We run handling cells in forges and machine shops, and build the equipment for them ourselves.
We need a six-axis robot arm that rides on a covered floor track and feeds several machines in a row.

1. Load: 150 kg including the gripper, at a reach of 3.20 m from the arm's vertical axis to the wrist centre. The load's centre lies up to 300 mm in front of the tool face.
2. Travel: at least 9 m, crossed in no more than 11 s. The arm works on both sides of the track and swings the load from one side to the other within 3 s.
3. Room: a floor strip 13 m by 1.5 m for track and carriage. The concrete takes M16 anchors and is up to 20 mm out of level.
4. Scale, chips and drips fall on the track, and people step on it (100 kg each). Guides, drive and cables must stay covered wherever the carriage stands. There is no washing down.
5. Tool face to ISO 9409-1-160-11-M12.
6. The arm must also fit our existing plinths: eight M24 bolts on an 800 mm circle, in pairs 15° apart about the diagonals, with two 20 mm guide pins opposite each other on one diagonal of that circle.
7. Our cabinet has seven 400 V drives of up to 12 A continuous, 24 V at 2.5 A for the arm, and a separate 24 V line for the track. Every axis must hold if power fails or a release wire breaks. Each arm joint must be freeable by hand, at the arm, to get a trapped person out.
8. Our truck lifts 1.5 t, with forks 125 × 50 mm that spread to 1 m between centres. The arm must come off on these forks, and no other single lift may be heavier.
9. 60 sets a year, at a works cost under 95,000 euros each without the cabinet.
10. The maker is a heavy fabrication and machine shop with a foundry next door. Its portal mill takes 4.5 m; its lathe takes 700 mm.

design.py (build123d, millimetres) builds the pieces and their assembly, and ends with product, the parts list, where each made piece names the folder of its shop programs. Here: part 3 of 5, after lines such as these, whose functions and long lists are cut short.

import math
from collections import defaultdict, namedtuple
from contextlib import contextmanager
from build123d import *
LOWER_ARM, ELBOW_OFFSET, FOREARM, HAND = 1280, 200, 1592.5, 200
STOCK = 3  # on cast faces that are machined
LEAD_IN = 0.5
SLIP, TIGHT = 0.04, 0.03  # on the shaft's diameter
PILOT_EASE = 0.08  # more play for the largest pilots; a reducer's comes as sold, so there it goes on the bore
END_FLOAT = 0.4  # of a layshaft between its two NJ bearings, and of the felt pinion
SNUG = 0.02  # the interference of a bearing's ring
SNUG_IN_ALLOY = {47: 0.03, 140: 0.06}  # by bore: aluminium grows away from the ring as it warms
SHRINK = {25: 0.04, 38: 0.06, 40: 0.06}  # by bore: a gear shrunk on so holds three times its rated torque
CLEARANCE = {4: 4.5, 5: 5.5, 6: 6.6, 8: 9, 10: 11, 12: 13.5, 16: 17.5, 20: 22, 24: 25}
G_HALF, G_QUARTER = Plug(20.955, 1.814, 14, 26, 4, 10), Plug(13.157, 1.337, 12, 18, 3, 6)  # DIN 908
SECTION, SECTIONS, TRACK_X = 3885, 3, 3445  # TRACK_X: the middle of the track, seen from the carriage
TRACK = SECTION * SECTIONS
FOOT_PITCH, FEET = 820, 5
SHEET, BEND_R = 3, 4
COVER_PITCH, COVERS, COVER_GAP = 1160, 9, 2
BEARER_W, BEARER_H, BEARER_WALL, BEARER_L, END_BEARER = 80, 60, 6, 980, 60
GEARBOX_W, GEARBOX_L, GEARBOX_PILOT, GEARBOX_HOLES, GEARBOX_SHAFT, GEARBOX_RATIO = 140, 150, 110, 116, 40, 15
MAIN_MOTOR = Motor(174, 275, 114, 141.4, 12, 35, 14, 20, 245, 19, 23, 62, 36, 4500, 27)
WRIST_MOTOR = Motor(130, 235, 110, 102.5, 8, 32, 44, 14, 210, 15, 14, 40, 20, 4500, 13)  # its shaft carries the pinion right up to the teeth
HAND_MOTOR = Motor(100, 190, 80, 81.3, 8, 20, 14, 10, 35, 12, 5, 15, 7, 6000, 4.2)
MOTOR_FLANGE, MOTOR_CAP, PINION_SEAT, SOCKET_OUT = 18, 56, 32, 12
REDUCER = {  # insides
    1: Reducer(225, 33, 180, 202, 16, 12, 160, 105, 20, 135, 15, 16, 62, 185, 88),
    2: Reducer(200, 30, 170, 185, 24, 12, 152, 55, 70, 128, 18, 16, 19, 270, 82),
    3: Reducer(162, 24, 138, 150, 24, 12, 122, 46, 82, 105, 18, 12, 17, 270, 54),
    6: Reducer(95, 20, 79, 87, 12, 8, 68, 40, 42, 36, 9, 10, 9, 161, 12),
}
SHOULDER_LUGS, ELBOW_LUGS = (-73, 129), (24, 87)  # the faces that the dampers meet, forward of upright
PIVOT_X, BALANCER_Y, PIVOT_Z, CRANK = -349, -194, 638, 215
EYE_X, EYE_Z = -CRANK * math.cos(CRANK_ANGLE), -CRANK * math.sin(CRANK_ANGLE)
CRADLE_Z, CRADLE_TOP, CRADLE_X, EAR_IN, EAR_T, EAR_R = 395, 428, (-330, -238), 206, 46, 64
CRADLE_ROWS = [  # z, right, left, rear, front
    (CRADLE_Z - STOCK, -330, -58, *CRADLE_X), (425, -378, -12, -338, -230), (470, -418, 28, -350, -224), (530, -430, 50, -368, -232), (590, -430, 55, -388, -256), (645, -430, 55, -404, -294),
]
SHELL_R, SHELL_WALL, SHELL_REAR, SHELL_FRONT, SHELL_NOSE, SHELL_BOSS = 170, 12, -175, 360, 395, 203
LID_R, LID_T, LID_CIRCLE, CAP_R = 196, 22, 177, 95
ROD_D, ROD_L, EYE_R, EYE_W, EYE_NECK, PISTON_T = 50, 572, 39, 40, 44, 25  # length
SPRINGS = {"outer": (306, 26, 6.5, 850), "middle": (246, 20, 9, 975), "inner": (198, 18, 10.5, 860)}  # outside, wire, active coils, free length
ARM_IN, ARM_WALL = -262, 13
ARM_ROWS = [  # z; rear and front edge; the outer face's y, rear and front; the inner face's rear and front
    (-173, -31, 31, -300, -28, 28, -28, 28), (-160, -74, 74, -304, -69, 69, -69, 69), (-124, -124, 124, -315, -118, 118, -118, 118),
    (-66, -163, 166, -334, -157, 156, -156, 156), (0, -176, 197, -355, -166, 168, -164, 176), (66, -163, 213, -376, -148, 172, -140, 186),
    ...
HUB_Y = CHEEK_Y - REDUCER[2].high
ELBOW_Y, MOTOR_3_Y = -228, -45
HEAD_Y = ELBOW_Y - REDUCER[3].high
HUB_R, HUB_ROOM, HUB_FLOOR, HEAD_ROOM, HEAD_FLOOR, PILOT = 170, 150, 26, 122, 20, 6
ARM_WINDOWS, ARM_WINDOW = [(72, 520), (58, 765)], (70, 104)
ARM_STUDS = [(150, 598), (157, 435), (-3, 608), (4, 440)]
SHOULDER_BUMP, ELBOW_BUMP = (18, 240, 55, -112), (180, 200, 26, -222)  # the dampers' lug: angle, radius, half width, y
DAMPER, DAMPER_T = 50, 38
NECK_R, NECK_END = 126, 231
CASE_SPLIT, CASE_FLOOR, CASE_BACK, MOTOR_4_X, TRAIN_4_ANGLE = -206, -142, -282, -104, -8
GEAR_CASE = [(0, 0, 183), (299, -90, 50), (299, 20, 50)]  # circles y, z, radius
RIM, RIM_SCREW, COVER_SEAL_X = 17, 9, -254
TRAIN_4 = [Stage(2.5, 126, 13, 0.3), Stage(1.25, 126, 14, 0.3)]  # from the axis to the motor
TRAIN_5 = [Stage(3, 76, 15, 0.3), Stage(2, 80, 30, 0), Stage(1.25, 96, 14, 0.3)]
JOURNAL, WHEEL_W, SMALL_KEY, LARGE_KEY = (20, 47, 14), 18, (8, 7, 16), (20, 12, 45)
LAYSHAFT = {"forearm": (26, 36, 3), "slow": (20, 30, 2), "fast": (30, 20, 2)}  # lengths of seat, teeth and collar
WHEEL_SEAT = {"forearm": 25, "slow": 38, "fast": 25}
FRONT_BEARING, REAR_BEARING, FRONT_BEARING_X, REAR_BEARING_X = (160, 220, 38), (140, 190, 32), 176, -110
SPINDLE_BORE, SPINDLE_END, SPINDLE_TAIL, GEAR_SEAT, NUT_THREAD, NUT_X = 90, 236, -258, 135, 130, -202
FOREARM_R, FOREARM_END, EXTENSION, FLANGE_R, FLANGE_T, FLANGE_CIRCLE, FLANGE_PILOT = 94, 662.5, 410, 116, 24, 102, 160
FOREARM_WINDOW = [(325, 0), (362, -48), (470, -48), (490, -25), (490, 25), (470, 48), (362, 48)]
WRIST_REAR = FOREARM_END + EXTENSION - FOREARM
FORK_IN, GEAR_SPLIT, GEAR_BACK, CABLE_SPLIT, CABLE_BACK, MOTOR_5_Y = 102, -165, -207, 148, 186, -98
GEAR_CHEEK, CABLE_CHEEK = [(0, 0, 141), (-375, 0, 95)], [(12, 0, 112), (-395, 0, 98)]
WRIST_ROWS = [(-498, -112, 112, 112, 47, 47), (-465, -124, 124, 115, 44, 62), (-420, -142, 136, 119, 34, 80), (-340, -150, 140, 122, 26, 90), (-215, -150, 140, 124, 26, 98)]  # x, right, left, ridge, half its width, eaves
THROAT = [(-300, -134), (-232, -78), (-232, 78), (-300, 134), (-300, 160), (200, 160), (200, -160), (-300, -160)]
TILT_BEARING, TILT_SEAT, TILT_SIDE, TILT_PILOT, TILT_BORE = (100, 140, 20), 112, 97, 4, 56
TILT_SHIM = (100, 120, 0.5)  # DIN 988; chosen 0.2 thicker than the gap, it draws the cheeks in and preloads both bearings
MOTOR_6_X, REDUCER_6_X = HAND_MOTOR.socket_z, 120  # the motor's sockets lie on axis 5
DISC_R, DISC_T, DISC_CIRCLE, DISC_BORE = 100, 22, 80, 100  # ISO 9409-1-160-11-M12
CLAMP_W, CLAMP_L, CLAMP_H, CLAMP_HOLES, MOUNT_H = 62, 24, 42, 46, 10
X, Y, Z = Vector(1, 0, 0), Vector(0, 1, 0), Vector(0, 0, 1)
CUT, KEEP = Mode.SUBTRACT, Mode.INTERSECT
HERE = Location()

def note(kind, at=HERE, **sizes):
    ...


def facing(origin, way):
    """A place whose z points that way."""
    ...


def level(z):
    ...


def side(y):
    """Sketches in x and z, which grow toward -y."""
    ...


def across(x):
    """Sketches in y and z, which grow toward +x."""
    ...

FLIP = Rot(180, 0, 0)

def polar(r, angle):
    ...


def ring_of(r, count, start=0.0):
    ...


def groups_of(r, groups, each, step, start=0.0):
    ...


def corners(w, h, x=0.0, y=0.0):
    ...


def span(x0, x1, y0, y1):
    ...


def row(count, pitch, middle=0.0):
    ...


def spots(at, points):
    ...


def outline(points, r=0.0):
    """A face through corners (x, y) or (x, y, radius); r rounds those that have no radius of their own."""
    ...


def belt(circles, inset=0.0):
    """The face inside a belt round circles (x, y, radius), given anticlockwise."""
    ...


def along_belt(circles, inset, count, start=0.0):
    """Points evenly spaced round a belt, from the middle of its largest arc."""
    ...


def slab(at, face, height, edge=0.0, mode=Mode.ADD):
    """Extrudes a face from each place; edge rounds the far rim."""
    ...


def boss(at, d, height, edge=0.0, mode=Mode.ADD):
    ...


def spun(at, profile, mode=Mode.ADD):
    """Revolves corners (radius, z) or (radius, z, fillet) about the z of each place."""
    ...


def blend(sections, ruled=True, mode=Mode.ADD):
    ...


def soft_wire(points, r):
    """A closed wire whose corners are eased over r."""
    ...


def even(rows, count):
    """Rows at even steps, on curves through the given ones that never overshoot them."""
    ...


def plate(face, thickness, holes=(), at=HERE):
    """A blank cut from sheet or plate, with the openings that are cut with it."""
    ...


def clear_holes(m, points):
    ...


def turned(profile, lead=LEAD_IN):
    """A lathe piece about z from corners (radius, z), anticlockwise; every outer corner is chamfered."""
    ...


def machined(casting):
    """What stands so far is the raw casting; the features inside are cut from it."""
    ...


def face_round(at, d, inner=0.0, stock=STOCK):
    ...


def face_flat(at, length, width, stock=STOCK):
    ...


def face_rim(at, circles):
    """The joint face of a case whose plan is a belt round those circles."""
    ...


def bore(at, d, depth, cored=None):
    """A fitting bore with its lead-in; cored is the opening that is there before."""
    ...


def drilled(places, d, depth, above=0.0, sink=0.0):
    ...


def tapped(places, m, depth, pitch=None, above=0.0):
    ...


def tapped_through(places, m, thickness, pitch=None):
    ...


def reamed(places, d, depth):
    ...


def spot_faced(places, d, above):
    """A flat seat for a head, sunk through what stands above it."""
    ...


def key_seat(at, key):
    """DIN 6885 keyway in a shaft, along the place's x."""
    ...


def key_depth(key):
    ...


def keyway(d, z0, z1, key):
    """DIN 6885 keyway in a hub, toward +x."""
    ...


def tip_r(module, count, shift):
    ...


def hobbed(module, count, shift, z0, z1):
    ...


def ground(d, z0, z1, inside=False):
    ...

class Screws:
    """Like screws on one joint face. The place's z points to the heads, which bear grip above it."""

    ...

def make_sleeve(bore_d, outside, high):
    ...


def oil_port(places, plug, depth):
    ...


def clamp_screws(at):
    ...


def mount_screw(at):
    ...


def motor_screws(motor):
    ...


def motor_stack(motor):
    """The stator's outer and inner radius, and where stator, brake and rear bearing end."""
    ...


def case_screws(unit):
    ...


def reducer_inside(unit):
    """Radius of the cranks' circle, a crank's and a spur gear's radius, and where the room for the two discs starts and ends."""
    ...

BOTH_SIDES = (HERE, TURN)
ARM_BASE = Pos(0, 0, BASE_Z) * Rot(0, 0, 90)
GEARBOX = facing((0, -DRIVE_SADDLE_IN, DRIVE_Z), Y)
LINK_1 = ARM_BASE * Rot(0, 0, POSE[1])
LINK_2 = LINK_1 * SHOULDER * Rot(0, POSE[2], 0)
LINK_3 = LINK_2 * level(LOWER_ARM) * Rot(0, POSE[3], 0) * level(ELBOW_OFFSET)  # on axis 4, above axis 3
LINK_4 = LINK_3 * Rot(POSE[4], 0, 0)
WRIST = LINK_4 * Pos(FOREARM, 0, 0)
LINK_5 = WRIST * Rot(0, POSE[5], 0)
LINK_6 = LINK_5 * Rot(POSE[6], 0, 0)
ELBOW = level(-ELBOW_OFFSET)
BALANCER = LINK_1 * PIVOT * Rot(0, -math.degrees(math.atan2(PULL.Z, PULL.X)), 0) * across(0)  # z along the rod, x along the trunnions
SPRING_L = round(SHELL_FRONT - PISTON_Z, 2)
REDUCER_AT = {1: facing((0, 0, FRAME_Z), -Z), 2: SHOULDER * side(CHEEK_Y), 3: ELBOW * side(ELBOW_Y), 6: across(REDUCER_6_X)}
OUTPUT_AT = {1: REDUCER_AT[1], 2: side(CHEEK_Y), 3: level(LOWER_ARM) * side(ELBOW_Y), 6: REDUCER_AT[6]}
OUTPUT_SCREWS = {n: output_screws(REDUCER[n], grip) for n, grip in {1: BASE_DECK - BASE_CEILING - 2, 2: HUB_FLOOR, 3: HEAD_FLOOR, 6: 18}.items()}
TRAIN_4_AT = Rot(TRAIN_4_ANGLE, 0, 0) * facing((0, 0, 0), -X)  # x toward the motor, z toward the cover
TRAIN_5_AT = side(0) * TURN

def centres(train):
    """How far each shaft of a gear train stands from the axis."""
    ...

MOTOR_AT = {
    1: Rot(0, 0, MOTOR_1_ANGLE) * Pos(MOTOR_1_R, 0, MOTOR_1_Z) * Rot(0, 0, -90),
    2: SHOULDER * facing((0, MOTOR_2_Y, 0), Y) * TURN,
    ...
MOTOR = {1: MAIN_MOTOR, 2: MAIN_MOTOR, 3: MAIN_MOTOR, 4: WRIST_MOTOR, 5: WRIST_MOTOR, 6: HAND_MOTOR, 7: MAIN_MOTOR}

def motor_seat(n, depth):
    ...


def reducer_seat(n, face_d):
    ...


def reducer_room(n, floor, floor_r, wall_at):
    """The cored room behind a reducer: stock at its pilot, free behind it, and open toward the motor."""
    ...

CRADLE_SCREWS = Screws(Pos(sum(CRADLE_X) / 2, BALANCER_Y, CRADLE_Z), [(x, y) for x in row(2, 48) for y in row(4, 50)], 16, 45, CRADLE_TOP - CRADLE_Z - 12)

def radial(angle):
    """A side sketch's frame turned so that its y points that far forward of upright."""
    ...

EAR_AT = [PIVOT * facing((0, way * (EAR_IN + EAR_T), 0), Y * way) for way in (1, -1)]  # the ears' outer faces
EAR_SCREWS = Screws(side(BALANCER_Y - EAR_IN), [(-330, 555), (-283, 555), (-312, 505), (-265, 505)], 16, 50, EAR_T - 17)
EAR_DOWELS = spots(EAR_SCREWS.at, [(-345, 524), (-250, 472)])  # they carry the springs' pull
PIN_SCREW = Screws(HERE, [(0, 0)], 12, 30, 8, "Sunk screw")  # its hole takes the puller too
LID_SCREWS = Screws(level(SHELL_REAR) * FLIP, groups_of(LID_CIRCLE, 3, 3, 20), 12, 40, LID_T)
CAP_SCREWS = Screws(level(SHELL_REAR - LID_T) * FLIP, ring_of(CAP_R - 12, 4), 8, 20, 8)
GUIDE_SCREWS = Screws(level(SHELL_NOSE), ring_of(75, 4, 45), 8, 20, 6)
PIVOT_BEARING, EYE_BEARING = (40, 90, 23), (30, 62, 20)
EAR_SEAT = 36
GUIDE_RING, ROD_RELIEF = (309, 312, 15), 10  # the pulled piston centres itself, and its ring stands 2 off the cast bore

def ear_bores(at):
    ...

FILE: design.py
def make_cradle():
    left, right = BALANCER_Y + EAR_IN, BALANCER_Y - EAR_IN
    with BuildPart() as cradle:
        blend([soft_wire([(*p, z) for p in span(rear, front, y0, y1)], 22) for z, y0, y1, rear, front in even(CRADLE_ROWS, 12)], ruled=False)
        boss(EAR_AT[0] * level(-EAR_T - 2), 2 * EAR_R, EAR_T + 2, edge=10)
        room = [(left, 720), (left, CRADLE_TOP, 120), (right + 36, CRADLE_TOP, 90), (right + 36, 578, 6), (right - STOCK, 578), (right - STOCK, 380), (right - 60, 380), (right - 60, 720)]
        slab(across(-430), outline(room), 240, mode=CUT)
        boss(EAR_AT[0], 66, -EAR_T, mode=CUT)
        with machined(cradle):
            face_flat(CRADLE_SCREWS.at * FLIP, 120, 310)
            CRADLE_SCREWS.drill(sunk=30)
            face_flat(side(right) * Pos(-305, 500), 200, 180)
            EAR_SCREWS.tap()
            reamed(EAR_DOWELS, 20, 23)
            ear_bores(EAR_AT[0])
    return cradle.part


def make_cradle_ear():
    y = BALANCER_Y - EAR_IN
    with BuildPart() as ear:
        slab(side(y + STOCK), belt([(PIVOT_X, PIVOT_Z, EAR_R), (-325, 462, 22), (-240, 462, 22), (-252, 540, 20)]), EAR_T + STOCK, edge=6)
        boss(EAR_AT[1], 66, -EAR_T - STOCK, mode=CUT)
        with machined(ear):
            face_flat(facing((-293, y, 552), Y), 270, 330)
            ear_bores(EAR_AT[1])
            EAR_SCREWS.drill(sunk=18, seat=26)
            reamed([at * FLIP for at in EAR_DOWELS], 20, 25)
    return ear.part


def lid_outline():
    return belt([(*polar(LID_R - 156, 120 * k), 156) for k in range(3)])


def make_balancer_shell():
    inner = SHELL_R - SHELL_WALL
    trunnions = [facing((way * SHELL_BOSS, 0, 0), X * way) for way in (1, -1)]
    with BuildPart() as shell:
        spun(Rot(0, 0, -90), [(0, SHELL_REAR), (SHELL_R, SHELL_REAR), (SHELL_R, 372, 16), (140, 376, 4), (136, 388, 6), (100, 390), (98, SHELL_NOSE + STOCK), (0, SHELL_NOSE + STOCK)])
        slab(level(SHELL_REAR - STOCK), lid_outline(), 36, edge=5)
        spun(trunnions, [(0, STOCK), (46, STOCK), (48, -20, 14), (66, -48), (0, -48)])
        slab(across(-10), outline([(SHELL_R - 6, 55), (SHELL_R + 32, 78, 10), (SHELL_R + 32, 112, 10), (SHELL_R - 6, 135)]), 20)  # lifting eye
        boss(across(-10) * Pos(SHELL_R + 14, 95), 20, 20, mode=CUT)
        spun(Rot(0, 0, -90), [(0, SHELL_REAR - 10), (inner, SHELL_REAR - 10), (inner, SHELL_FRONT, 5), (37, SHELL_FRONT), (37, 410), (0, 410)], CUT)
        with machined(shell):
            face_round(LID_SCREWS.at, 2 * LID_R + 6, 2 * inner)
            LID_SCREWS.tap(through=33)
            face_round(GUIDE_SCREWS.at, 204, 74)
            bore(GUIDE_SCREWS.at, 80, SHELL_NOSE - SHELL_FRONT + 1)
            GUIDE_SCREWS.tap()
            for at in trunnions:
                face_round(at, 100)
                bore(at, PIVOT_BEARING[0], 36, cored=0)
    return shell.part


def make_balancer_lid():
    with BuildPart() as lid:
        slab(level(SHELL_REAR + STOCK), lid_outline(), -LID_T - STOCK, edge=5)
        boss(level(SHELL_REAR + 10), 300, -12, edge=4, mode=CUT)
        Hole(45)
        with machined(lid):
            face_round(level(SHELL_REAR), 2 * LID_R + 6, 296)
            LID_SCREWS.drill()
            CAP_SCREWS.tap(through=LID_T)
    return lid.part


def make_lid_cap():
    with BuildPart() as cap:
        turned([(0, 0), (CAP_R, 0), (CAP_R, 8), (72, 8), (68, 14), (42, 15), (36, 24), (0, 24)], 1)
        drilled(spots(level(CAP_SCREWS.grip), CAP_SCREWS.points), CLEARANCE[8], CAP_SCREWS.grip + 1)
    return cap.part


def make_rod_guide():
    with BuildPart() as guide:
        turned([(27.5, -45), (40 - SLIP / 2, -45), (40 - SLIP / 2, 0), (CAP_R, 0), (CAP_R, 15), (27.5, 15)], 1)
        GUIDE_SCREWS.drill(level(-SHELL_NOSE), sunk=10)
    return guide.part


def coil_spring(name):
    outside, wire, _, _ = SPRINGS[name]
    return make_sleeve(outside - 2 * wire, outside, SPRING_L)


def make_outer_spring():
    return coil_spring("outer")


def make_middle_spring():
    return coil_spring("middle")


def make_inner_spring():
    return coil_spring("inner")


def make_piston_rod():
    with BuildPart() as rod:
        boss(HERE, ROD_D, ROD_L)
        note("round bar", d=ROD_D, length=ROD_L)
        drilled([level(ROD_L)], 24, ROD_RELIEF)  # clears the run-out of the eye's thread
        tapped([FLIP, level(ROD_L - ROD_RELIEF)], 24, 46)
    return rod.part


def make_piston():
    """Its hub centres the inner spring, and the guide ring lies in a groove of its rim."""
    hub, rim = SPRINGS["inner"][0] / 2 - SPRINGS["inner"][1] - 2, GUIDE_RING[0] / 2
    rear, front = row(2, GUIDE_RING[2] + 0.2, -PISTON_T / 2)
    with BuildPart() as piston:
        turned([(12.5, -PISTON_T), (rim + 1, -PISTON_T), (rim + 1, 0), (hub, 0), (hub, 14), (ROD_D / 2 + SLIP, 14), (ROD_D / 2 + SLIP, 0), (12.5, 0)], 1)
        spun(HERE, span(rim, 160, rear, front), CUT)
        note("groove", d=2 * rim, z0=rear, z1=front)
    return piston.part


def make_rod_eye():
    with BuildPart() as eye:
        turned([(0, -EYE_NECK - 38), (12, -EYE_NECK - 38), (12, -EYE_NECK), (ROD_D / 2, -EYE_NECK), (EYE_R, -22), (EYE_R, EYE_R, EYE_R - 2), (0, EYE_R)], 1.5)
        note("thread", d=24, pitch=3, z0=-EYE_NECK - 38, z1=-EYE_NECK - 6)
        for way in (1, -1):
            face_flat(facing((way * EYE_W / 2, 0, -2), X * way), 100, 110, EYE_R - EYE_W / 2)
        bore(across(EYE_W / 2), EYE_BEARING[1] - TIGHT, EYE_W + 0.5, cored=0)
    return eye.part


def make_eye_pin():
    r = (EYE_BEARING[0] + TIGHT) / 2
    with BuildPart() as pin:
        turned([(0, -46), (r, -46), (r, 46), (22, 46), (22, 52), (0, 52)], 1)
        ground(2 * r, -46, 46)
    return pin.part


def make_eye_spacer():
    with BuildPart() as spacer:
        turned(span(EYE_BEARING[0] / 2 + 0.1, 20, 0, 12.5))
    return spacer.part


def make_trunnion_pin():
    r, collar = PIVOT_BEARING[0] / 2, EAR_IN + EAR_T - EAR_SEAT - SHELL_BOSS
    end = collar + PIVOT_BEARING[2] - 0.5
    with BuildPart() as pin:
        turned([(0, -34), (r + TIGHT / 2, -34), (r + TIGHT / 2, 0), (25, 0), (25, collar), (r + SNUG / 2, collar), (r + SNUG / 2, end), (0, end)], 1)
        PIN_SCREW.tap(level(end))
    return pin.part


def make_pin_washer():
    """Clamps a trunnion bearing on its pin."""
    with BuildPart() as washer:
        turned(span(0, 25, 0, PIN_SCREW.grip))
        drilled(PIN_SCREW.heads(), CLEARANCE[12], PIN_SCREW.grip + 1, sink=26.9)  # ISO 10642 M12
    return washer.part


def make_sealing_cap():
    with BuildPart() as cap:
        spun(HERE, [(0, -2), (42, -2), (42, -8), (45, -8), (45, 0, 1), (0, 0)])
    return cap.part


# ================================================================ lower arm: z from axis 2 to axis 3
def arm_section(z, rear, front, out, out_rear, out_front, in_rear, in_front, wall=0.0):
    near, far = (ARM_IN + (out - ARM_IN) * t for t in (0.22, 0.55))
    shape = [(in_rear + wall / 3, ARM_IN - wall), (in_front - wall / 2, ARM_IN - wall), (front - wall, near - wall / 2), (front - wall, far + wall / 3),
             (out_front - wall / 2, out + wall), (out_rear + wall / 3, out + wall), (rear + wall, far + wall / 2), (rear + wall, near - wall * 0.7)]
    points = [(x, y, z) for x, y in shape]
    return Wire.make_polygon(points) if wall else soft_wire(points, 12)


def damper_seats(bump):
    angle, r, half, y = bump
    return [Rot(0, angle, 0) * facing((way * half, y, r), X * way) for way in (1, -1)]


def damper_screw(at):
    return Screws(at, [(0, 0)], 8, 20, 8)


DAMPERS = damper_seats(SHOULDER_BUMP) + [level(LOWER_ARM) * at for at in damper_seats(ELBOW_BUMP)]
ARM_CLAMPS = [facing((x, -390, z), Y) for x, z in ARM_WINDOWS]
EYE_AT = facing((EYE_X, BALANCER_Y + 46, EYE_Z), Y)


def make_lower_arm():
    rows, head = even(ARM_ROWS, 40), level(LOWER_ARM)
    with BuildPart() as arm:
        blend([arm_section(*r) for r in rows], ruled=False)
        boss(side(HUB_Y + PILOT) * Rot(0, 0, 90), 2 * HUB_R, HUB_Y + PILOT - ARM_IN + 14)
        slab([side(BALANCER_Y + 46), side(BALANCER_Y - 23)], belt([(EYE_X, EYE_Z, 35), (-110, -25, 75)]), 23)  # the fork for the balancer's eye
        for at, (angle, r, half, y) in ((HERE, SHOULDER_BUMP), (head, ELBOW_BUMP)):  # the lugs that carry the dampers
            rows_of_lug = [(y + DAMPER / 2, 0, 5), (max(y - DAMPER / 2, ARM_IN + 6), 0, 5), (ARM_IN - 12, (y - ARM_IN) / 2.5, half - 4)]  # y, rise, radius of its crest
            blend([at * Rot(0, angle, 0) * side(v) * outline([(-half, r - DAMPER / 2), (half, r - DAMPER / 2), *((x, r + DAMPER / 2 + rise, crest) for x in (half, -half))], 3) for v, rise, crest in rows_of_lug])
        slab(Rot(0, SHOULDER_BUMP[0], 0) * across(-20), outline(span(HUB_Y - 8, ARM_IN - 8, HUB_R - 8, SHOULDER_BUMP[1])), 40)
        spun([facing((x, ARM_IN, z), Y) for x, z in ARM_STUDS], [(0, -8), (24, -8), (16, 8, 6), (15, 20, 3), (0, 20)])
        pads = [side(-415) * Pos(x - 15, z) for x, z in ARM_WINDOWS] + [side(-410) * Pos(x, z) * Rot(0, 0, 80) for x, z in ((42, 275), (122, 255), (8, 1020), (88, 1035))]
        slab(pads, outline(corners(64, 32), 15.5), 16, edge=2)
        blend([arm_section(*r, ARM_WALL) for r in rows if 60 < r[0] < LOWER_ARM - 40], ruled=False, mode=CUT)
        for at, y, r in ((HERE, HUB_Y - HUB_FLOOR, HUB_ROOM), (head, HEAD_Y - HEAD_FLOOR, HEAD_ROOM)):
            boss(at * side(y) * Rot(0, 0, 90), 2 * r + 16, -HEAD_FLOOR - PILOT - 2)
            spun(at * side(y) * Rot(0, 0, 90), [(0, 0), (r, 0, 4), (r + 3, 290), (0, 290)], CUT)
        slab(Rot(0, SHOULDER_BUMP[0], 0) * side(ARM_IN - 20), outline(corners(50, 26, 0, SHOULDER_BUMP[1] + 6), 8), -64, mode=CUT)
        slab([side(ARM_IN + 5) * Pos(*p) for p in ARM_WINDOWS], outline(corners(*ARM_WINDOW), 34), 30, mode=CUT)
        slab(ARM_CLAMPS, outline(corners(CLAMP_W + 8, CLAMP_L + 8), 8), -26)
        seats = {n: (OUTPUT_AT[n] * level(REDUCER[n].high - PILOT) * FLIP, 2 * REDUCER[n].out_circle - 44) for n in (2, 3)}  # and the relief in the middle of each
        for at, relief in seats.values():
            boss(at * level(20), relief, -22 - PILOT, mode=CUT)
        with machined(arm):
            face_round(seats[3][0], 336, seats[3][1], stock=ARM_IN - HEAD_Y - PILOT)
            bore(EYE_AT, EYE_BEARING[0], 93, cored=0)
            for n, (at, relief) in seats.items():
                bore(at, 2 * REDUCER[n].out + PILOT_EASE, PILOT, cored=relief)
                OUTPUT_SCREWS[n].drill(OUTPUT_AT[n])
            tapped(DAMPERS, 8, damper_screw(HERE).depth)
            tapped([p for at in ARM_CLAMPS for p in clamp_screws(at).places()], 6, clamp_screws(HERE).depth)
            tapped([p * Pos(x, 0, 16) for p in pads for x in row(2, 32)], 8, 8)  # for the user's dress pack
    return arm.part


def make_damper():
    with BuildPart() as damper:
        blend([outline(corners(DAMPER, DAMPER), 5), level(DAMPER_T) * outline(corners(DAMPER - 10, DAMPER - 10), 8)])
        boss(level(damper_screw(HERE).grip), 16, DAMPER_T, mode=CUT)
        Hole(CLEARANCE[8] / 2)
    return damper.part


# ================================================================ elbow: x along axis 4
CASE_FACE = facing((CASE_SPLIT, 0, 0), -X)
CASE_SCREWS = Screws(CASE_FACE, [(y, -z) for y, z in along_belt(GEAR_CASE, RIM_SCREW, 14)], 8, 40, 25)
CASE_DOWELS = spots(CASE_FACE, [(y, -z) for y, z in along_belt(GEAR_CASE, RIM_SCREW, 14, 0.5)[::7]])
RING_SCREWS = Screws(facing((CASE_BACK, 0, 0), -X), ring_of(84, 3), 6, 16, 6)
LIMITER_HOLE = 8  # steel sleeves take the screws' force off the plastic ring
LAYSHAFT_4 = TRAIN_4_AT * Pos(centres(TRAIN_4)[1], 0, 0)
COVER_PLUGS = [facing((CASE_BACK, y, z), -X) for y, z in ((285, 5), (-30, -128))]
ELBOW_PLUG = ELBOW * facing((0, MOTOR_3_Y - 12, -108), Y)
CROWN_CLAMP = Pos(175, 0, NECK_R + 12)
UNDER_CLAMP = facing((-178, 250, -166), -Z) * Rot(0, 0, 90)
NECK_TIE = facing((185, NECK_R + 8, 0), Y)
SPINDLE_SCREWS = Screws(across(SPINDLE_END), ring_of(60, 12, 15), 12, 40, 20)
SPINDLE_DOWEL = across(SPINDLE_END) * Pos(0, 72)
FLANGE_POINTS = groups_of(FLANGE_CIRCLE, 4, 3, 13, 45)
FLANGE_SCREWS = Screws(facing((0, 0, 0), -X), FLANGE_POINTS, 12, 40, FLANGE_T - 2)
FLANGE_DOWEL = Pos(0, 0, FLANGE_CIRCLE)
WINDOW_HOLES = [(345, 0), (478, 18), (478, -18)]
WINDOW_SCREWS = Screws(side(-FOREARM_R), WINDOW_HOLES, 5, 10, SHEET, "Button screw")


def case_sections(rows):
    return [across(x) * belt(GEAR_CASE, inset) for x, inset in rows]

def make_elbow_housing():
    with BuildPart() as housing:
        blend(case_sections([(CASE_SPLIT - STOCK, 0), (-160, 1), (-148, 5), (-122, 26)]))
        spun(across(0), [(0, -130), (NECK_R + 14, -130), (NECK_R, -100, 30), (NECK_R, NECK_END + STOCK), (0, NECK_END + STOCK)])
        slab(MOTOR_AT[4] * level(STOCK), outline(corners(138, 138), 12), -45)
        spun(REDUCER_AT[3] * Rot(0, 0, -90), [(0, STOCK), (164, STOCK), (164, -60, 20), (156, -112, 30), (120, -160, 20), (0, -160)])
        slab(MOTOR_AT[3] * level(STOCK), outline(corners(182, 182), 16), -50)
        blend([level(z) * outline(span(x0, x1, y0, y1), 24) for z, x0, x1, y0, y1 in ((-190, -135, 150, -175, -62), (-95, -128, 185, -150, -20), (-20, -118, 200, -118, 0))])  # saddle from drum to neck
        for angle, way in zip(ELBOW_LUGS, (1, -1)):
            slab(ELBOW * side(-172) * radial(angle), outline([(0, 140), (0, 226, 5), (way * 24, 226, 12), (way * 85, 125)]), 52, edge=3)
        slab(level(100), outline(span(-125, 130, -62, 62), 14), 46, edge=6)  # pad for the user's equipment
        for at in (CROWN_CLAMP, UNDER_CLAMP):
            slab(at, outline(corners(CLAMP_W + 8, CLAMP_L + 10), 6), -26)
        boss(NECK_TIE, 34, -16)
        slab(side(-110), outline(corners(50, 60, 185, 45), 6), 20)
        boss(ELBOW_PLUG * level(STOCK), 38, -50)
        slab(side(MOTOR_3_Y + STOCK), outline(corners(196, 196, 0, -ELBOW_OFFSET - 4), 14), -200, mode=CUT)  # flat over motor 3
        blend(case_sections([(CASE_SPLIT - 10, RIM), (-156, RIM), (CASE_FLOOR + STOCK, RIM + 10)]), mode=CUT)
        spun(across(0), [(0, -150), (92, -150), (92, REAR_BEARING_X - STOCK), (87, REAR_BEARING_X - STOCK), (87, -95), (92, -88), (92, 50), (80, 58), (80, 70), (92, 78), (92, 105), (108, 125), (108, 155), (101, 162),
                         (101, FRONT_BEARING_X + STOCK), (107, FRONT_BEARING_X + STOCK), (107, 240), (0, 240)], CUT)
        for core in ([(30, -40), (150, -40), (150, -135), (130, -150), (95, -100), (30, -68)], [(-30, -40), (-30, -68), (-110, -114), (-110, -85), (-86, -70), (-86, -40)]):
            slab(side(-66), outline(core, 6), 42, mode=CUT)
        reducer_room(3, 150, 104, MOTOR_3_Y - ELBOW_Y)
        boss(MOTOR_AT[4] * level(10), WRIST_MOTOR.pilot - 2 * STOCK, -60, mode=CUT)
        with machined(housing):
            face_rim(CASE_FACE, [(y, -z, r) for y, z, r in GEAR_CASE[::-1]])
            mouth = CASE_FLOOR + STOCK + 2
            face_round(facing((mouth, 0, 0), -X), 200, 184, 2)
            bore(facing((mouth, 0, 0), -X), REAR_BEARING[1] - TIGHT, REAR_BEARING_X - mouth, cored=174)
            journal_seat(LAYSHAFT_4 * level(-CASE_FLOOR - STOCK), JOURNAL[2] - STOCK, SNUG)
            CASE_SCREWS.tap()
            reamed(CASE_DOWELS, 8, 10)
            face_round(across(NECK_END), 2 * NECK_R + 6, 214)
            bore(across(NECK_END), FRONT_BEARING[1] - TIGHT, NECK_END - FRONT_BEARING_X, cored=202)
            face_flat(MOTOR_AT[4], 146, 146)
            motor_seat(4, 10)
            reducer_seat(3, 334)
            face_flat(MOTOR_AT[3], 180, 180)
            motor_seat(3, 10)
            oil_port([ELBOW_PLUG], G_HALF, 56)
            tapped(spots(level(146), corners(190, 90)), 12, 18)
            for screws in (clamp_screws(CROWN_CLAMP), clamp_screws(UNDER_CLAMP), mount_screw(NECK_TIE)):
                screws.tap()
    return housing.part


def journal_seat(at, depth=JOURNAL[2], tight=SNUG_IN_ALLOY[JOURNAL[1]]):
    """A blind seat for an NJ204, relieved under its inner ring."""
    bore(at, JOURNAL[1] - tight, depth, cored=0)
    spot_faced([at * level(-depth - 2)], 38, 3)


def make_gear_cover():
    seat = CASE_FLOOR - sum(LAYSHAFT["forearm"])
    with BuildPart() as cover:
        blend(case_sections([(CASE_SPLIT + STOCK, 0), (-250, 2), (-264, 8), (CASE_BACK, 30)]))
        blend(case_sections([(CASE_SPLIT + 10, 25), (-254, 27), (CASE_BACK + 12, 42)]), mode=CUT)
        spun(across(0), [(0, CASE_BACK + 5), (100, CASE_BACK + 5), (78, -240), (0, -240)])
        spun(LAYSHAFT_4, [(0, -CASE_SPLIT - STOCK), (33, -CASE_SPLIT - STOCK), (37, -CASE_BACK - 5), (0, -CASE_BACK - 5)])
        boss(across(CASE_BACK), 114, 60, mode=CUT)
        with machined(cover):
            face_rim(across(CASE_SPLIT), GEAR_CASE)
            face_round(LAYSHAFT_4 * level(-CASE_SPLIT) * FLIP, 72)
            journal_seat(LAYSHAFT_4 * level(-CASE_SPLIT) * FLIP, CASE_SPLIT - seat + JOURNAL[2] + END_FLOAT)
            bore(across(COVER_SEAL_X + 14), 130, 14, cored=114)
            reamed([p * FLIP for p in CASE_DOWELS], 8, 12)
            CASE_SCREWS.drill(sunk=50, seat=20)
            RING_SCREWS.tap()
            tapped_through(COVER_PLUGS, G_HALF.d, 14, G_HALF.pitch)
    return cover.part


def make_cable_ring():
    with BuildPart() as ring:
        turned([(43, -22), (56, -22), (56, 0), (92, 0), (92, RING_SCREWS.grip), (74, RING_SCREWS.grip), (68, 14), (57, 14), (43, -4)], 1)
        drilled(spots(level(RING_SCREWS.grip), RING_SCREWS.points), LIMITER_HOLE, RING_SCREWS.grip + 1)
    return ring.part


SPINDLE_KEY = facing((GEAR_SEAT / 2, 0, (NUT_X + CASE_FLOOR) / 2), X) * Rot(0, 0, 90)


def make_spindle():
    """The hollow shaft of axis 4, along z. It is bolted to the forearm, since both in one are too long for the lathe"""
    front, rear, shoulder = (FRONT_BEARING[0] + TIGHT) / 2, (REAR_BEARING[0] + SNUG) / 2, FRONT_BEARING_X + FRONT_BEARING[2]
    spigot = 85 - (SLIP + PILOT_EASE) / 2
    with BuildPart() as spindle:
        turned([(SPINDLE_BORE / 2, SPINDLE_TAIL), (55, SPINDLE_TAIL), (55, NUT_X - 26), (NUT_THREAD / 2, NUT_X - 26), (NUT_THREAD / 2, NUT_X + 5), (GEAR_SEAT / 2 - 0.01, NUT_X + 5),
                (GEAR_SEAT / 2 - 0.01, CASE_FLOOR + 2), (rear, CASE_FLOOR + 2), (rear, REAR_BEARING_X + 6), (71, REAR_BEARING_X + 6), (71, 150),
                (79, FRONT_BEARING_X - 4), (front, FRONT_BEARING_X - 4), (front, shoulder), (95, shoulder), (95, SPINDLE_END - 4),
                (spigot, SPINDLE_END - 4), (spigot, SPINDLE_END), (SPINDLE_BORE / 2, SPINDLE_END)], 1)
        note("thread", d=NUT_THREAD, pitch=2, z0=NUT_X - 26, z1=NUT_X + 1)
        key_seat(SPINDLE_KEY, LARGE_KEY)
        for seat in ((GEAR_SEAT - 0.02, NUT_X + 5, CASE_FLOOR + 2), (2 * rear, CASE_FLOOR + 2, REAR_BEARING_X + 6), (2 * front, FRONT_BEARING_X - 4, shoulder)):
            ground(*seat)
        SPINDLE_SCREWS.tap(across(0).inverse())
        reamed([across(0).inverse() * SPINDLE_DOWEL], 8, 10)
    return spindle.part


def make_shaft_nut():
    with BuildPart() as nut:
        spun(HERE, [(NUT_THREAD / 2, 0), (75, 0), (82.5, 4), (82.5, 21), (NUT_THREAD / 2, 21)])
        slab([Rot(0, 0, 90 * k) for k in range(4)], outline(corners(10, 12, 82.5)), 21, mode=CUT)
    return nut.part


def flange_face(x, spigot):
    """A forearm flange's joint face: the rear piece has the recess and the clearance holes, the front piece the spigot and the threads."""
    at = Pos(x, 0, 0)
    if spigot:
        face_round(facing((x - 4, 0, 0), -X), FLANGE_PILOT + 12, 120)
        spun(facing((x, 0, 0), -X), [(FLANGE_PILOT / 2 - SLIP, 0), (FLANGE_R + 4, 0), (FLANGE_R + 4, 8), (FLANGE_PILOT / 2 - SLIP - LEAD_IN, 8), (FLANGE_PILOT / 2 - SLIP - LEAD_IN, 4), (FLANGE_PILOT / 2 - SLIP, 4 - LEAD_IN)], CUT)
        note("spigot", facing((x, 0, 0), -X), d=FLANGE_PILOT - 2 * SLIP, outer=2 * FLANGE_R + 8, high=4)
        FLANGE_SCREWS.tap(at)
        reamed([at * FLANGE_DOWEL * FLANGE_SCREWS.at], 8, 10)
    else:
        face_round(across(x), 2 * FLANGE_R + 6, 130)
        bore(across(x), FLANGE_PILOT, 5, cored=130)
        FLANGE_SCREWS.drill(at)
        reamed([at * FLANGE_DOWEL * across(0)], 8, 12)


def make_forearm():
    rear, neck = SPINDLE_END - 3, FOREARM_END - FLANGE_SCREWS.grip
    with BuildPart() as forearm:
        spun(across(0) * Rot(0, 0, 90), [(0, rear), (FOREARM_R, rear), (FOREARM_R, 500, 20), (86, 530, 20), (86, neck, 4), (FLANGE_R, neck, 3), (FLANGE_R, FOREARM_END + STOCK), (0, FOREARM_END + STOCK)])
        both = [HERE, FLIP]
        for turn in both:
            blend([turn * side(-55) * outline([(408 + (x - 408) * 1.2, z * 1.45) for x, z in FOREARM_WINDOW], 22), turn * side(-FOREARM_R - STOCK) * outline([(408 + (x - 408) * 1.06, z * 1.1) for x, z in FOREARM_WINDOW], 18)])
        spun(across(0) * Rot(0, 0, 90), [(0, rear), (SPINDLE_BORE / 2, rear), (SPINDLE_BORE / 2, SPINDLE_END + SPINDLE_SCREWS.grip), (81, SPINDLE_END + SPINDLE_SCREWS.grip, 8), (81, 495, 20), (73, 525, 20), (73, 680), (0, 680)], CUT)
        slab([turn * side(-60) for turn in both], outline(span(362, 464, -34, 34), 20), 50, mode=CUT)
        boss([turn * side(-78) * Pos(578, 0) for turn in both], 40, 13, edge=3)
        with machined(forearm):
            bore(facing((rear, 0, 0), -X), 170, SPINDLE_END - rear, cored=SPINDLE_BORE)
            SPINDLE_SCREWS.drill()
            reamed([SPINDLE_DOWEL * FLIP], 8, 12)
            flange_face(FOREARM_END, spigot=False)
            for turn in both:
                face_flat(turn * side(-FOREARM_R) * Pos(408, 0), 210, 130)
                WINDOW_SCREWS.tap(turn, 17)
    return forearm.part


def make_window_cover():
    with BuildPart() as cover:
        plate(outline(FOREARM_WINDOW, 16), SHEET, clear_holes(5, WINDOW_HOLES))
    return cover.part


def make_extension():
    neck = EXTENSION - FLANGE_SCREWS.grip
    with BuildPart() as tube:
        spun(across(0), [(70, -4 - STOCK), (FLANGE_PILOT / 2 + STOCK, -4 - STOCK), (FLANGE_PILOT / 2 + STOCK, -STOCK), (FLANGE_R, -STOCK), (FLANGE_R, 34, 6), (88, 44, 16), (82, 90, 60), (82, neck - 40, 60), (87, neck, 4),
                         (FLANGE_R, neck, 3), (FLANGE_R, EXTENSION + STOCK), (70, EXTENSION + STOCK), (70, 275), (61, 265, 3), (61, 255, 3), (70, 245)])
        slab([turn * side(-74) for turn in (HERE, FLIP)], outline(corners(130, 44, 165), 8), 12, edge=2)
        with machined(tube):
            flange_face(0, spigot=True)
            flange_face(EXTENSION, spigot=False)
    return tube.part


# ---------------------------------------------------------------- gears of axes 4 and 5, along z
def make_forearm_gear():
    stage, hub = TRAIN_4[0], CASE_FLOOR - NUT_X
    tip = tip_r(stage.module, stage.wheel, -stage.shift)
    with BuildPart() as gear:
        turned([(GEAR_SEAT / 2, 0), (77, 0), (77, 6), (84, 14), (84, hub - 30), (tip, hub - 30), (tip, hub), (GEAR_SEAT / 2, hub)])
        keyway(GEAR_SEAT, 0, hub, LARGE_KEY)
        hobbed(stage.module, stage.wheel, -stage.shift, hub - 30, hub)
        ground(GEAR_SEAT, 0, hub, inside=True)
    return gear.part


def wheel(stage, seat):
    with BuildPart() as gear:
        turned(span(seat / 2, tip_r(stage.module, stage.wheel, -stage.shift), 0, WHEEL_W))
        keyway(seat, 0, WHEEL_W, SMALL_KEY)
        hobbed(stage.module, stage.wheel, -stage.shift, 0, WHEEL_W)
        ground(seat, 0, WHEEL_W, inside=True)
    return gear.part


def make_forearm_wheel():
    return wheel(TRAIN_4[1], WHEEL_SEAT["forearm"])


def make_slow_wheel():
    return wheel(TRAIN_5[1], WHEEL_SEAT["slow"])


def make_fast_wheel():
    return wheel(TRAIN_5[2], WHEEL_SEAT["fast"])


def seat_r(name):
    return (WHEEL_SEAT[name] + SHRINK[WHEEL_SEAT[name]]) / 2


def layshaft_key(name):
    return facing((seat_r(name), 0, LAYSHAFT[name][0] - WHEEL_W / 2 - 0.5), X) * Rot(0, 0, 90)


def layshaft(name, stage):
    """From z = 0: the wheel's seat, the pinion and a collar, between two journals."""
    seat, teeth, collar = LAYSHAFT[name]
    r, long, tip, fit = (JOURNAL[0] + SNUG / 2) / 2, JOURNAL[2], tip_r(stage.module, stage.pinion, stage.shift), seat_r(name)
    end = seat + teeth + collar
    foot = [(fit, 0)] if fit < 13 else [(13, 0), (13, collar), (fit, collar)]  # only the inner ring is touched
    with BuildPart() as shaft:
        turned([(0, -long), (r, -long), (r, 0), *foot, (fit, seat), (tip, seat), (tip, seat + teeth), (13, seat + teeth), (13, end), (r, end), (r, end + long), (0, end + long)])
        key_seat(layshaft_key(name), SMALL_KEY)
        hobbed(stage.module, stage.pinion, stage.shift, seat, seat + teeth)
        ground(2 * r, -long, 0)
        ground(2 * fit, foot[-1][1], seat)
        ground(2 * r, end, end + long)
    return shaft.part


def make_forearm_layshaft():
    return layshaft("forearm", TRAIN_4[0])


def make_slow_layshaft():
    return layshaft("slow", TRAIN_5[0])


def make_fast_layshaft():
    return layshaft("fast", TRAIN_5[1])


def make_motor_pinion():
    """Of motors 4 and 5, from the motor's flange outward."""
    stage, r = TRAIN_4[-1], (WRIST_MOTOR.bore + TIGHT) / 2
    tip = tip_r(stage.module, stage.pinion, stage.shift)
    foot = WRIST_MOTOR.nose - PINION_SEAT
    with BuildPart() as pinion:
        turned([(0, foot), (r, foot), (r, 45), (tip, 45), (tip, 65), (0, 65)])
        hobbed(stage.module, stage.pinion, stage.shift, 45, 65)
        ground(2 * r, foot, 45)
    return pinion.part


# ================================================================ wrist
GEAR_FACE, CABLE_FACE = side(GEAR_SPLIT), facing((0, CABLE_SPLIT, 0), Y)
GEAR_LID_SCREWS = Screws(GEAR_FACE, along_belt(GEAR_CHEEK, RIM_SCREW, 22), 8, 30, 16)
GEAR_LID_DOWELS = spots(GEAR_FACE, along_belt(GEAR_CHEEK, RIM_SCREW, 22, 0.5)[::11])
CABLE_LID_SCREWS = Screws(CABLE_FACE, along_belt(CABLE_CHEEK, RIM_SCREW, 8, 0.5), 6, 25, 14)
WRIST_PLUGS = [side(GEAR_BACK) * Pos(*p) for p in ((-198, 38), (-85, -52))]
TILT_SIDES = [facing((0, 0, 0), Y), TRAIN_5_AT]
TILT_HUB = TILT_SIDE - TILT_PILOT
TILT_OUT = TILT_SEAT + TILT_BEARING[2]
TILT_SCREWS = Screws(level(TILT_HUB), ring_of(39, 8, 22.5), 12, 65, 49)
HAND_PLUG = Pos(83, 0, REDUCER[6].flange - 2)  # turned up it fills the sixth reducer, turned down it drains it
TILT_DOWEL = Pos(39, 0, TILT_HUB)
WRIST_CLAMP, CHEEK_TIE = (facing((x, y, 0), Y) * Rot(0, 0, 90) for x, y in ((-457, -48), (-170, 118)))


def wrist_section(x, right, left, ridge, half, eaves):
    top = [(left, eaves), (half, ridge), (-half, ridge), (right, eaves)]
    return soft_wire([(x, y, z) for y, z in top + [(y, -z) for y, z in top[::-1]]], 40)


def make_wrist_housing():
    shafts = [TRAIN_5_AT * Pos(x, 0, TILT_OUT) for x in centres(TRAIN_5)[1:3]]
    with BuildPart() as housing:
        blend([wrist_section(*r) for r in even(WRIST_ROWS, 9)], ruled=False)
        spun(across(WRIST_REAR), [(0, -4 - STOCK), (FLANGE_PILOT / 2 + STOCK, -4 - STOCK), (FLANGE_PILOT / 2 + STOCK, -STOCK), (FLANGE_R + 1, -STOCK), (FLANGE_R + 1, 30, 4), (100, 40), (0, 40)])
        blend([side(y) * belt(GEAR_CHEEK, inset) for y, inset in ((-90, 16), (-116, 1), (GEAR_SPLIT - STOCK, 0))])
        blend([side(y) * belt(CABLE_CHEEK, inset) for y, inset in ((90, 16), (114, 1), (CABLE_SPLIT + STOCK, 0))])
        throat = side(FORK_IN) * Solid.extrude(outline(THROAT, 12), Z * 2 * FORK_IN)
        add(throat, mode=CUT)
        slab(side(-122), belt(GEAR_CHEEK, RIM), 60, mode=CUT)
        slab(side(118), belt(CABLE_CHEEK, RIM), -60, mode=CUT)
        slab(side(MOTOR_5_Y + STOCK), outline([(-472, -76, 70), (-243, -76), (-243, 76), (-472, 76, 70)], 14), -250, mode=CUT)
        boss(across(WRIST_REAR - 10), 130, 80, mode=CUT)
        slab(WRIST_CLAMP, outline(corners(CLAMP_W + 2, CLAMP_L + 2), 8), -53)
        boss([at * level(TILT_OUT) for at in TILT_SIDES], 166, -22)
        boss(shafts, 66, -16)
        boss(side(200), 114, 400, mode=CUT)
        boss(MOTOR_AT[5] * level(10), WRIST_MOTOR.pilot - 2 * STOCK, -34, mode=CUT)
        with machined(housing):
            flange_face(WRIST_REAR, spigot=True)
            face_rim(GEAR_FACE, GEAR_CHEEK)
            face_rim(CABLE_FACE, CABLE_CHEEK)
            for at in TILT_SIDES:
                bore(at * level(TILT_OUT), TILT_BEARING[1] - SNUG_IN_ALLOY[TILT_BEARING[1]], TILT_BEARING[2], cored=114)
                bore(at * level(TILT_SEAT), 120, TILT_SEAT - FORK_IN + 1)
            for at in shafts:
                journal_seat(at)
            face_flat(MOTOR_AT[5], 134, 134)
            motor_seat(5, 6)
            GEAR_LID_SCREWS.tap()
            reamed(GEAR_LID_DOWELS, 8, 10)
            CABLE_LID_SCREWS.tap()
            clamp_screws(WRIST_CLAMP).tap()
            mount_screw(CHEEK_TIE).tap()
    return housing.part


def make_wrist_gear_lid():
    seat = TILT_OUT + sum(LAYSHAFT["slow"])
    shafts = [TRAIN_5_AT * Pos(x, 0, seat) * FLIP for x in centres(TRAIN_5)[1:3]]
    with BuildPart() as lid:
        blend([side(y) * belt(GEAR_CHEEK, inset) for y, inset in ((GEAR_SPLIT + STOCK, 0), (-184, 1), (-196, 12), (GEAR_BACK, 44))])
        blend([side(y) * belt(GEAR_CHEEK, inset) for y, inset in ((GEAR_SPLIT + 10, 17), (GEAR_SPLIT - 3, 18), (-178, 24), (-186, 26), (GEAR_BACK + 11, 52))], mode=CUT)
        boss(shafts, 66, -16)
        spun(side(GEAR_BACK), [(0, -1), (70, -1), (67, 2), (0, 2)])
        spun([at * level(seat + GEAR_BACK) for at in shafts], [(0, 1), (32, 1), (29, -2), (0, -2)])
        with machined(lid):
            face_rim(GEAR_FACE * FLIP, GEAR_CHEEK)
            for at in shafts:
                journal_seat(at, JOURNAL[2] + END_FLOAT)
            reamed([p * FLIP for p in GEAR_LID_DOWELS], 8, 12)
            GEAR_LID_SCREWS.drill(sunk=22, seat=21)
            tapped_through(WRIST_PLUGS, G_QUARTER.d, 11, G_QUARTER.pitch)
    return lid.part


def make_wrist_cable_lid():
    with BuildPart() as lid:
        blend([side(y) * belt(CABLE_CHEEK, inset) for y, inset in ((CABLE_SPLIT - STOCK, 0), (164, 1), (178, 12), (CABLE_BACK, 34))])
        blend([side(y) * belt(CABLE_CHEEK, inset) for y, inset in ((CABLE_SPLIT - 10, 21), (172, 23), (CABLE_BACK - 6, 38))], mode=CUT)
        with machined(lid):
            face_rim(CABLE_FACE * FLIP, CABLE_CHEEK)
            CABLE_LID_SCREWS.drill(sunk=22, seat=13)
            tapped_through([facing((-60, CABLE_BACK, z), Y) for z in row(2, 70)], 8, 6)  # for the user's dress pack
    return lid.part


def make_tilt_housing():
    with BuildPart() as housing:
        spun(across(0), [(0, MOTOR_6_X - STOCK), (74, MOTOR_6_X - STOCK), (95, 62, 12), (95, REDUCER_6_X + STOCK), (0, REDUCER_6_X + STOCK)])
        for turn in (HERE, FLIP):
            slab(turn * side(-62), belt([(0, 0, 60), (62, 0, 44)]), TILT_SIDE - 62, edge=3)
        reducer_room(6, 63, 73, REDUCER_6_X - MOTOR_6_X)
        boss([at * level(60) for at in TILT_SIDES], TILT_BORE, 50, mode=CUT)
        with machined(housing):
            reducer_seat(6, 196)
            face_flat(MOTOR_AT[6], 106, 160)
            motor_seat(6, 10)
            for at in TILT_SIDES:
                bore(at * level(TILT_SIDE), TILT_BEARING[0], TILT_PILOT, cored=TILT_BORE)
                TILT_SCREWS.tap(at)
            reamed([TRAIN_5_AT * TILT_DOWEL], 8, 10)
            oil_port([HAND_PLUG], G_QUARTER, 17)
    return housing.part


def make_tilt_gear():
    stage, r, seat = TRAIN_5[0], TILT_BEARING[0] / 2 - 0.01, TILT_HUB + TILT_SCREWS.grip
    tip = tip_r(stage.module, stage.wheel, -stage.shift)
    with BuildPart() as gear:
        turned([(0, TILT_HUB), (r, TILT_HUB), (r, TILT_OUT), (56, TILT_OUT), (56, TILT_OUT + 2), (tip, TILT_OUT + 2), (tip, TILT_OUT + 30), (50, TILT_OUT + 30), (50, seat), (0, seat)])
        TILT_SCREWS.drill()
        reamed([TILT_DOWEL * FLIP], 8, 12)
        hobbed(stage.module, stage.wheel, -stage.shift, TILT_OUT + 2, TILT_OUT + 30)
        ground(2 * r, TILT_HUB, TILT_OUT)
    return gear.part


def make_tilt_trunnion():
    r, seat = TILT_BEARING[0] / 2 - 0.01, TILT_HUB + TILT_SCREWS.grip
    shoulder = TILT_OUT + TILT_SHIM[2]
    with BuildPart() as trunnion:
        turned([(TILT_BORE / 2, TILT_HUB), (r, TILT_HUB), (r, shoulder), (56, shoulder), (56, seat), (TILT_BORE / 2, seat)])
        TILT_SCREWS.drill()
    return trunnion.part


def make_tool_disc():
    """Along z from the wrist's centre; its face is ISO 9409-1-160-11-M12."""
    back, pilot = REDUCER_6_X + REDUCER[6].high, REDUCER[6].out
    floor = back + OUTPUT_SCREWS[6].grip
    with BuildPart() as disc:
        turned([(0, back), (pilot, back), (pilot, back - 5), (76, back - 5), (76, HAND - DISC_T - 6), (DISC_R, HAND - DISC_T + 4), (DISC_R, HAND), (DISC_BORE / 2, HAND), (DISC_BORE / 2, floor), (0, floor)], 1)
        OUTPUT_SCREWS[6].drill(level(REDUCER_6_X))
        holes = spots(level(HAND), ring_of(DISC_CIRCLE, 12, 90))
        reamed(holes[:1], 12, 12)
        tapped(holes[1:], 12, 14)
    return disc.part


# ================================================================ assembly: every copy's place, body and step
COPIES, BODIES, FASTENERS, JOINS, STEPS = defaultdict(list), {}, {}, [], [[]]


def several(places):
    return list(places) if isinstance(places, (list, tuple)) else [places]


def point(at, *p):
    return [round(v, 3) for v in (at * Pos(*p or (0, 0, 0))).position]


def toward(at, way=Z):
    return [round(v, 5) + 0.0 for v in (at * Pos(way)).position - at.position]


def step(names, at, moves, **more):
    """The copies come in by these moves, given from their place outward."""
    way = {"path": [toward(at, move) for move in moves]} if len(moves) > 1 else {"from": toward(at, moves[0].normalized()), "travel": moves[0].length} if moves else {}
    STEPS[-1].append({"put": names, **way, **more})


@contextmanager
def aside(name, at, *moves):
    """A group that is built on the bench and then put in."""
    STEPS.append([])
    yield
    steps = STEPS.pop()
    STEPS[-1].append({"group": name, "steps": steps})
    step(["@" + name], at, moves)


def join(how, first, second):
    """Each copy of the first list with its fellow in the second, or with the only one there."""
    JOINS.extend([a, second[k * len(second) // len(first)], how] for k, a in enumerate(first))


class Body:
    """What moves as one, with the frame in which its pieces are placed."""

    def __init__(self, name, at=HERE):
        self.name, self.at = name, at
        BODIES[name] = []

    def carry(self, piece, places=HERE):
        first = len(COPIES[piece])
        COPIES[piece] += [self.at * place for place in several(places)]
        names = [f"{piece}-{k + 1}" for k in range(first, len(COPIES[piece]))]
        BODIES[self.name] += names
        return names

    def put(self, piece, places=HERE, *moves, **more):
        """One step for the copies that come from one side; the moves are in each place's own frame."""
        names, sides = self.carry(piece, places), defaultdict(list)
        for name, place in zip(names, several(places)):
            sides[str([toward(self.at * place, move) for move in moves])].append((name, self.at * place))
        for alike in sides.values():
            step([name for name, _ in alike], alike[0][1], moves, **more)
        return names

    def fasten(self, kind, m, length, places, *moves, **more):
        FASTENERS[f"{kind} M{m}x{length}"] = kind, m, length
        return self.put(f"{kind} M{m}x{length}", places, Z * (length + 2), *moves, **more)

    def screw(self, screws, frames=HERE, *moves):
        return self.fasten(screws.kind, screws.m, screws.length, [at for frame in several(frames) for at in screws.heads(frame)], *moves)

    def screw_from_around(self, screws, frame=HERE, lift=0.0):
        """Where something stands over the heads, each screw is brought in sideways."""
        outward = [at * Rot(0, 0, math.degrees(math.atan2(y, x))) for at, (x, y) in zip(screws.heads(frame), screws.points)]
        return self.fasten(screws.kind, screws.m, screws.length, outward, *[Z * lift] * (lift > 0), X * 150)

    def dowel(self, places):
        """The place's z points out of the metal."""
        return self.put("Dowel 8x20", [at * level(-9) for at in several(places)], Z * 15)


BED, CARRIAGE, PINION, FELT_WHEEL = Body("bed"), Body("carriage"), Body("pinion"), Body("felt pinion")
FRAME, ARM, HOUSING, TUBE, TILT, DISC = (Body(*b) for b in (("frame", LINK_1), ("lower arm", LINK_2), ("elbow", LINK_3), ("forearm", LINK_4), ("tilt", LINK_5), ("tool disc", LINK_6)))
SHELL, ROD, CENTRE_GEAR = Body("balancer", BALANCER), Body("balancer rod", BALANCER), Body("centre gear", LINK_1)
SHAFT = {"forearm": Body("forearm layshaft", LINK_3), "slow": Body("slow layshaft", WRIST), "fast": Body("fast layshaft", WRIST)}
TO_WRIST = Pos(FOREARM, 0, 0)
DRIVE = {7: (CARRIAGE, GEARBOX * level(GEARBOX_L) * Rot(0, 0, -90)), 1: (FRAME, MOTOR_AT[1]), 2: (FRAME, MOTOR_AT[2]), 3: (HOUSING, MOTOR_AT[3]), 4: (HOUSING, MOTOR_AT[4]),
         5: (TUBE, TO_WRIST * MOTOR_AT[5]), 6: (TILT, MOTOR_AT[6])}  # the body that carries each motor, and its place there; the track is axis 7
ROTOR = {n: Body(f"rotor {n}", body.at * at) for n, (body, at) in DRIVE.items()}
SIZE_NAME = {MAIN_MOTOR: "Main", WRIST_MOTOR: "Wrist", HAND_MOTOR: "Hand"}
JOINT_NAME = {1: "Waist", 2: "Shoulder", 3: "Elbow", 6: "Hand"}
FITTED = {}  # (axis, part of its motor): copy


def fit_motor(n, pinion, *moves, at=HERE):
    """The pinion is pressed in against the shaft's far end, which spares the bearings. The screws take a 300 long bit, down the motor's hollowed corners."""
    (body, place), motor, size = DRIVE[n], MOTOR[n], SIZE_NAME[MOTOR[n]]
    brake, rear = motor_stack(motor)[3:]
    body.put(f"{size} motor O-ring", place * level(1.2), *moves)
    with aside(f"motor {n}", body.at * place, *moves):
        for part, z in (("housing", 0), ("cap", 0), ("stator", 0), ("brake", 0), ("resolver", rear)):
            FITTED[n, part], = body.carry(f"{size} motor {part}", place * level(z))
        FITTED[n, "rotor"], = ROTOR[n].carry(f"{size} motor rotor")
        step([copy for (k, _), copy in FITTED.items() if k == n] + body.carry(f"{size} motor bearing", [place * level(4), place * level(brake)]), HERE, ())
        FITTED[n, "pinion"], = ROTOR[n].carry(pinion, at)
        step([FITTED[n, "pinion"]], ROTOR[n].at, [Z * -40])
    JOINS.append([FITTED[n, "pinion"], FITTED[n, "rotor"], "press"])
    return body.screw(motor_screws(motor), place)


def fit_reducer(n, body, driven):
    """The case goes onto its casting; the carrier belongs to the link beyond the joint."""
    unit, name, at = REDUCER[n], JOINT_NAME[n] + " reducer", REDUCER_AT[n]
    circle, _, _, low, high = reducer_inside(unit)
    out = (ARM_BASE if n == 1 else HERE) * OUTPUT_AT[n]
    if unit.m > 8:  # the smallest flange has no room for a ring, and takes flange sealant
        body.put(f"{name} O-ring", at * level(1.2), Z * 100)
    parts = body.carry(f"{name} case", at) + driven.carry(f"{name} carrier", out)
    parts += driven.carry(f"{name} bearing", [out * level(z) for z in (-unit.back - 0.1, high + 0.1)])
    parts += driven.carry(f"{name} disc", [out * level(z) for z in (low, (low + high) / 2)])
    parts += driven.carry(f"{name} crank", spots(out, ring_of(circle, 3, 30)))
    step(parts + (CENTRE_GEAR.carry(f"{name} centre gear", at) if n == 1 else []), body.at * at, [Z * (unit.back + 100)])
    body.screw(case_screws(unit), at)
    driven.put(f"{name} output O-ring", out * level(unit.high - 1.2), Z * 20)


def fit_bearing(name, outer, inner, at, *moves, play=0.0):
    """Both rings at once, the outer one further out by the play; the place is given in the product's frame."""
    rings = outer.carry(f"{name} outer ring", outer.at.inverse() * at * level(play)) + inner.carry(f"{name} inner ring", inner.at.inverse() * at)
    step(rings, at, moves)
    return rings


def press_bearing(name, outer, housing, inner, shaft, at, *moves, play=0.0):
    join("press", fit_bearing(name, outer, inner, at, *moves, play=play), housing + shaft)


def phases(train, first):
    """How far each shaft of a train is turned so that its teeth fall into the gaps of the one before."""
    out = [first]
    for stage in train:
        out.append((180 - (180 + out[-1] * stage.wheel) / stage.pinion) % (360 / stage.pinion))
    return out


def fit_layshaft(name, at, move):
    body, title = SHAFT[name], name.capitalize()
    with aside(f"{name} layshaft", body.at * at, move):
        shaft = body.put(f"{title} layshaft", at)
        body.put("Small key", at * layshaft_key(name) * level(-key_depth(SMALL_KEY)), Z * 40)
        join("press", body.put(f"{title} wheel", at * level(LAYSHAFT[name][0] - WHEEL_W), Z * -60), shaft)


def fit_journal(name, body, casting, at, play=0.0):
    press_bearing("Layshaft bearing", body, casting, SHAFT[name], [f"{name.capitalize()} layshaft-1"], SHAFT[name].at * at, Z * 120, play=play)


# ---------------------------------------------------------------- the track
MIDDLE = Pos(TRACK_X, 0, 0)
SEAMS = row(COVERS + 1, COVER_PITCH, TRACK_X)
BEARERS = SEAMS + row(2, TRACK - 2 * END_BEARER, TRACK_X)
SPLICES = [Pos(x, 0, 0) * turn for x in row(SECTIONS - 1, SECTION, TRACK_X) for turn in BOTH_SIDES]
FOOT_PLACES = [Pos(x, 0, 0) * turn for middle in row(SECTIONS, SECTION, TRACK_X) for turn in BOTH_SIDES for x in row(FEET, FOOT_PITCH, middle)]
ENDS = [MIDDLE * turn * Pos(TRACK / 2, 0, 0) for turn in BOTH_SIDES]
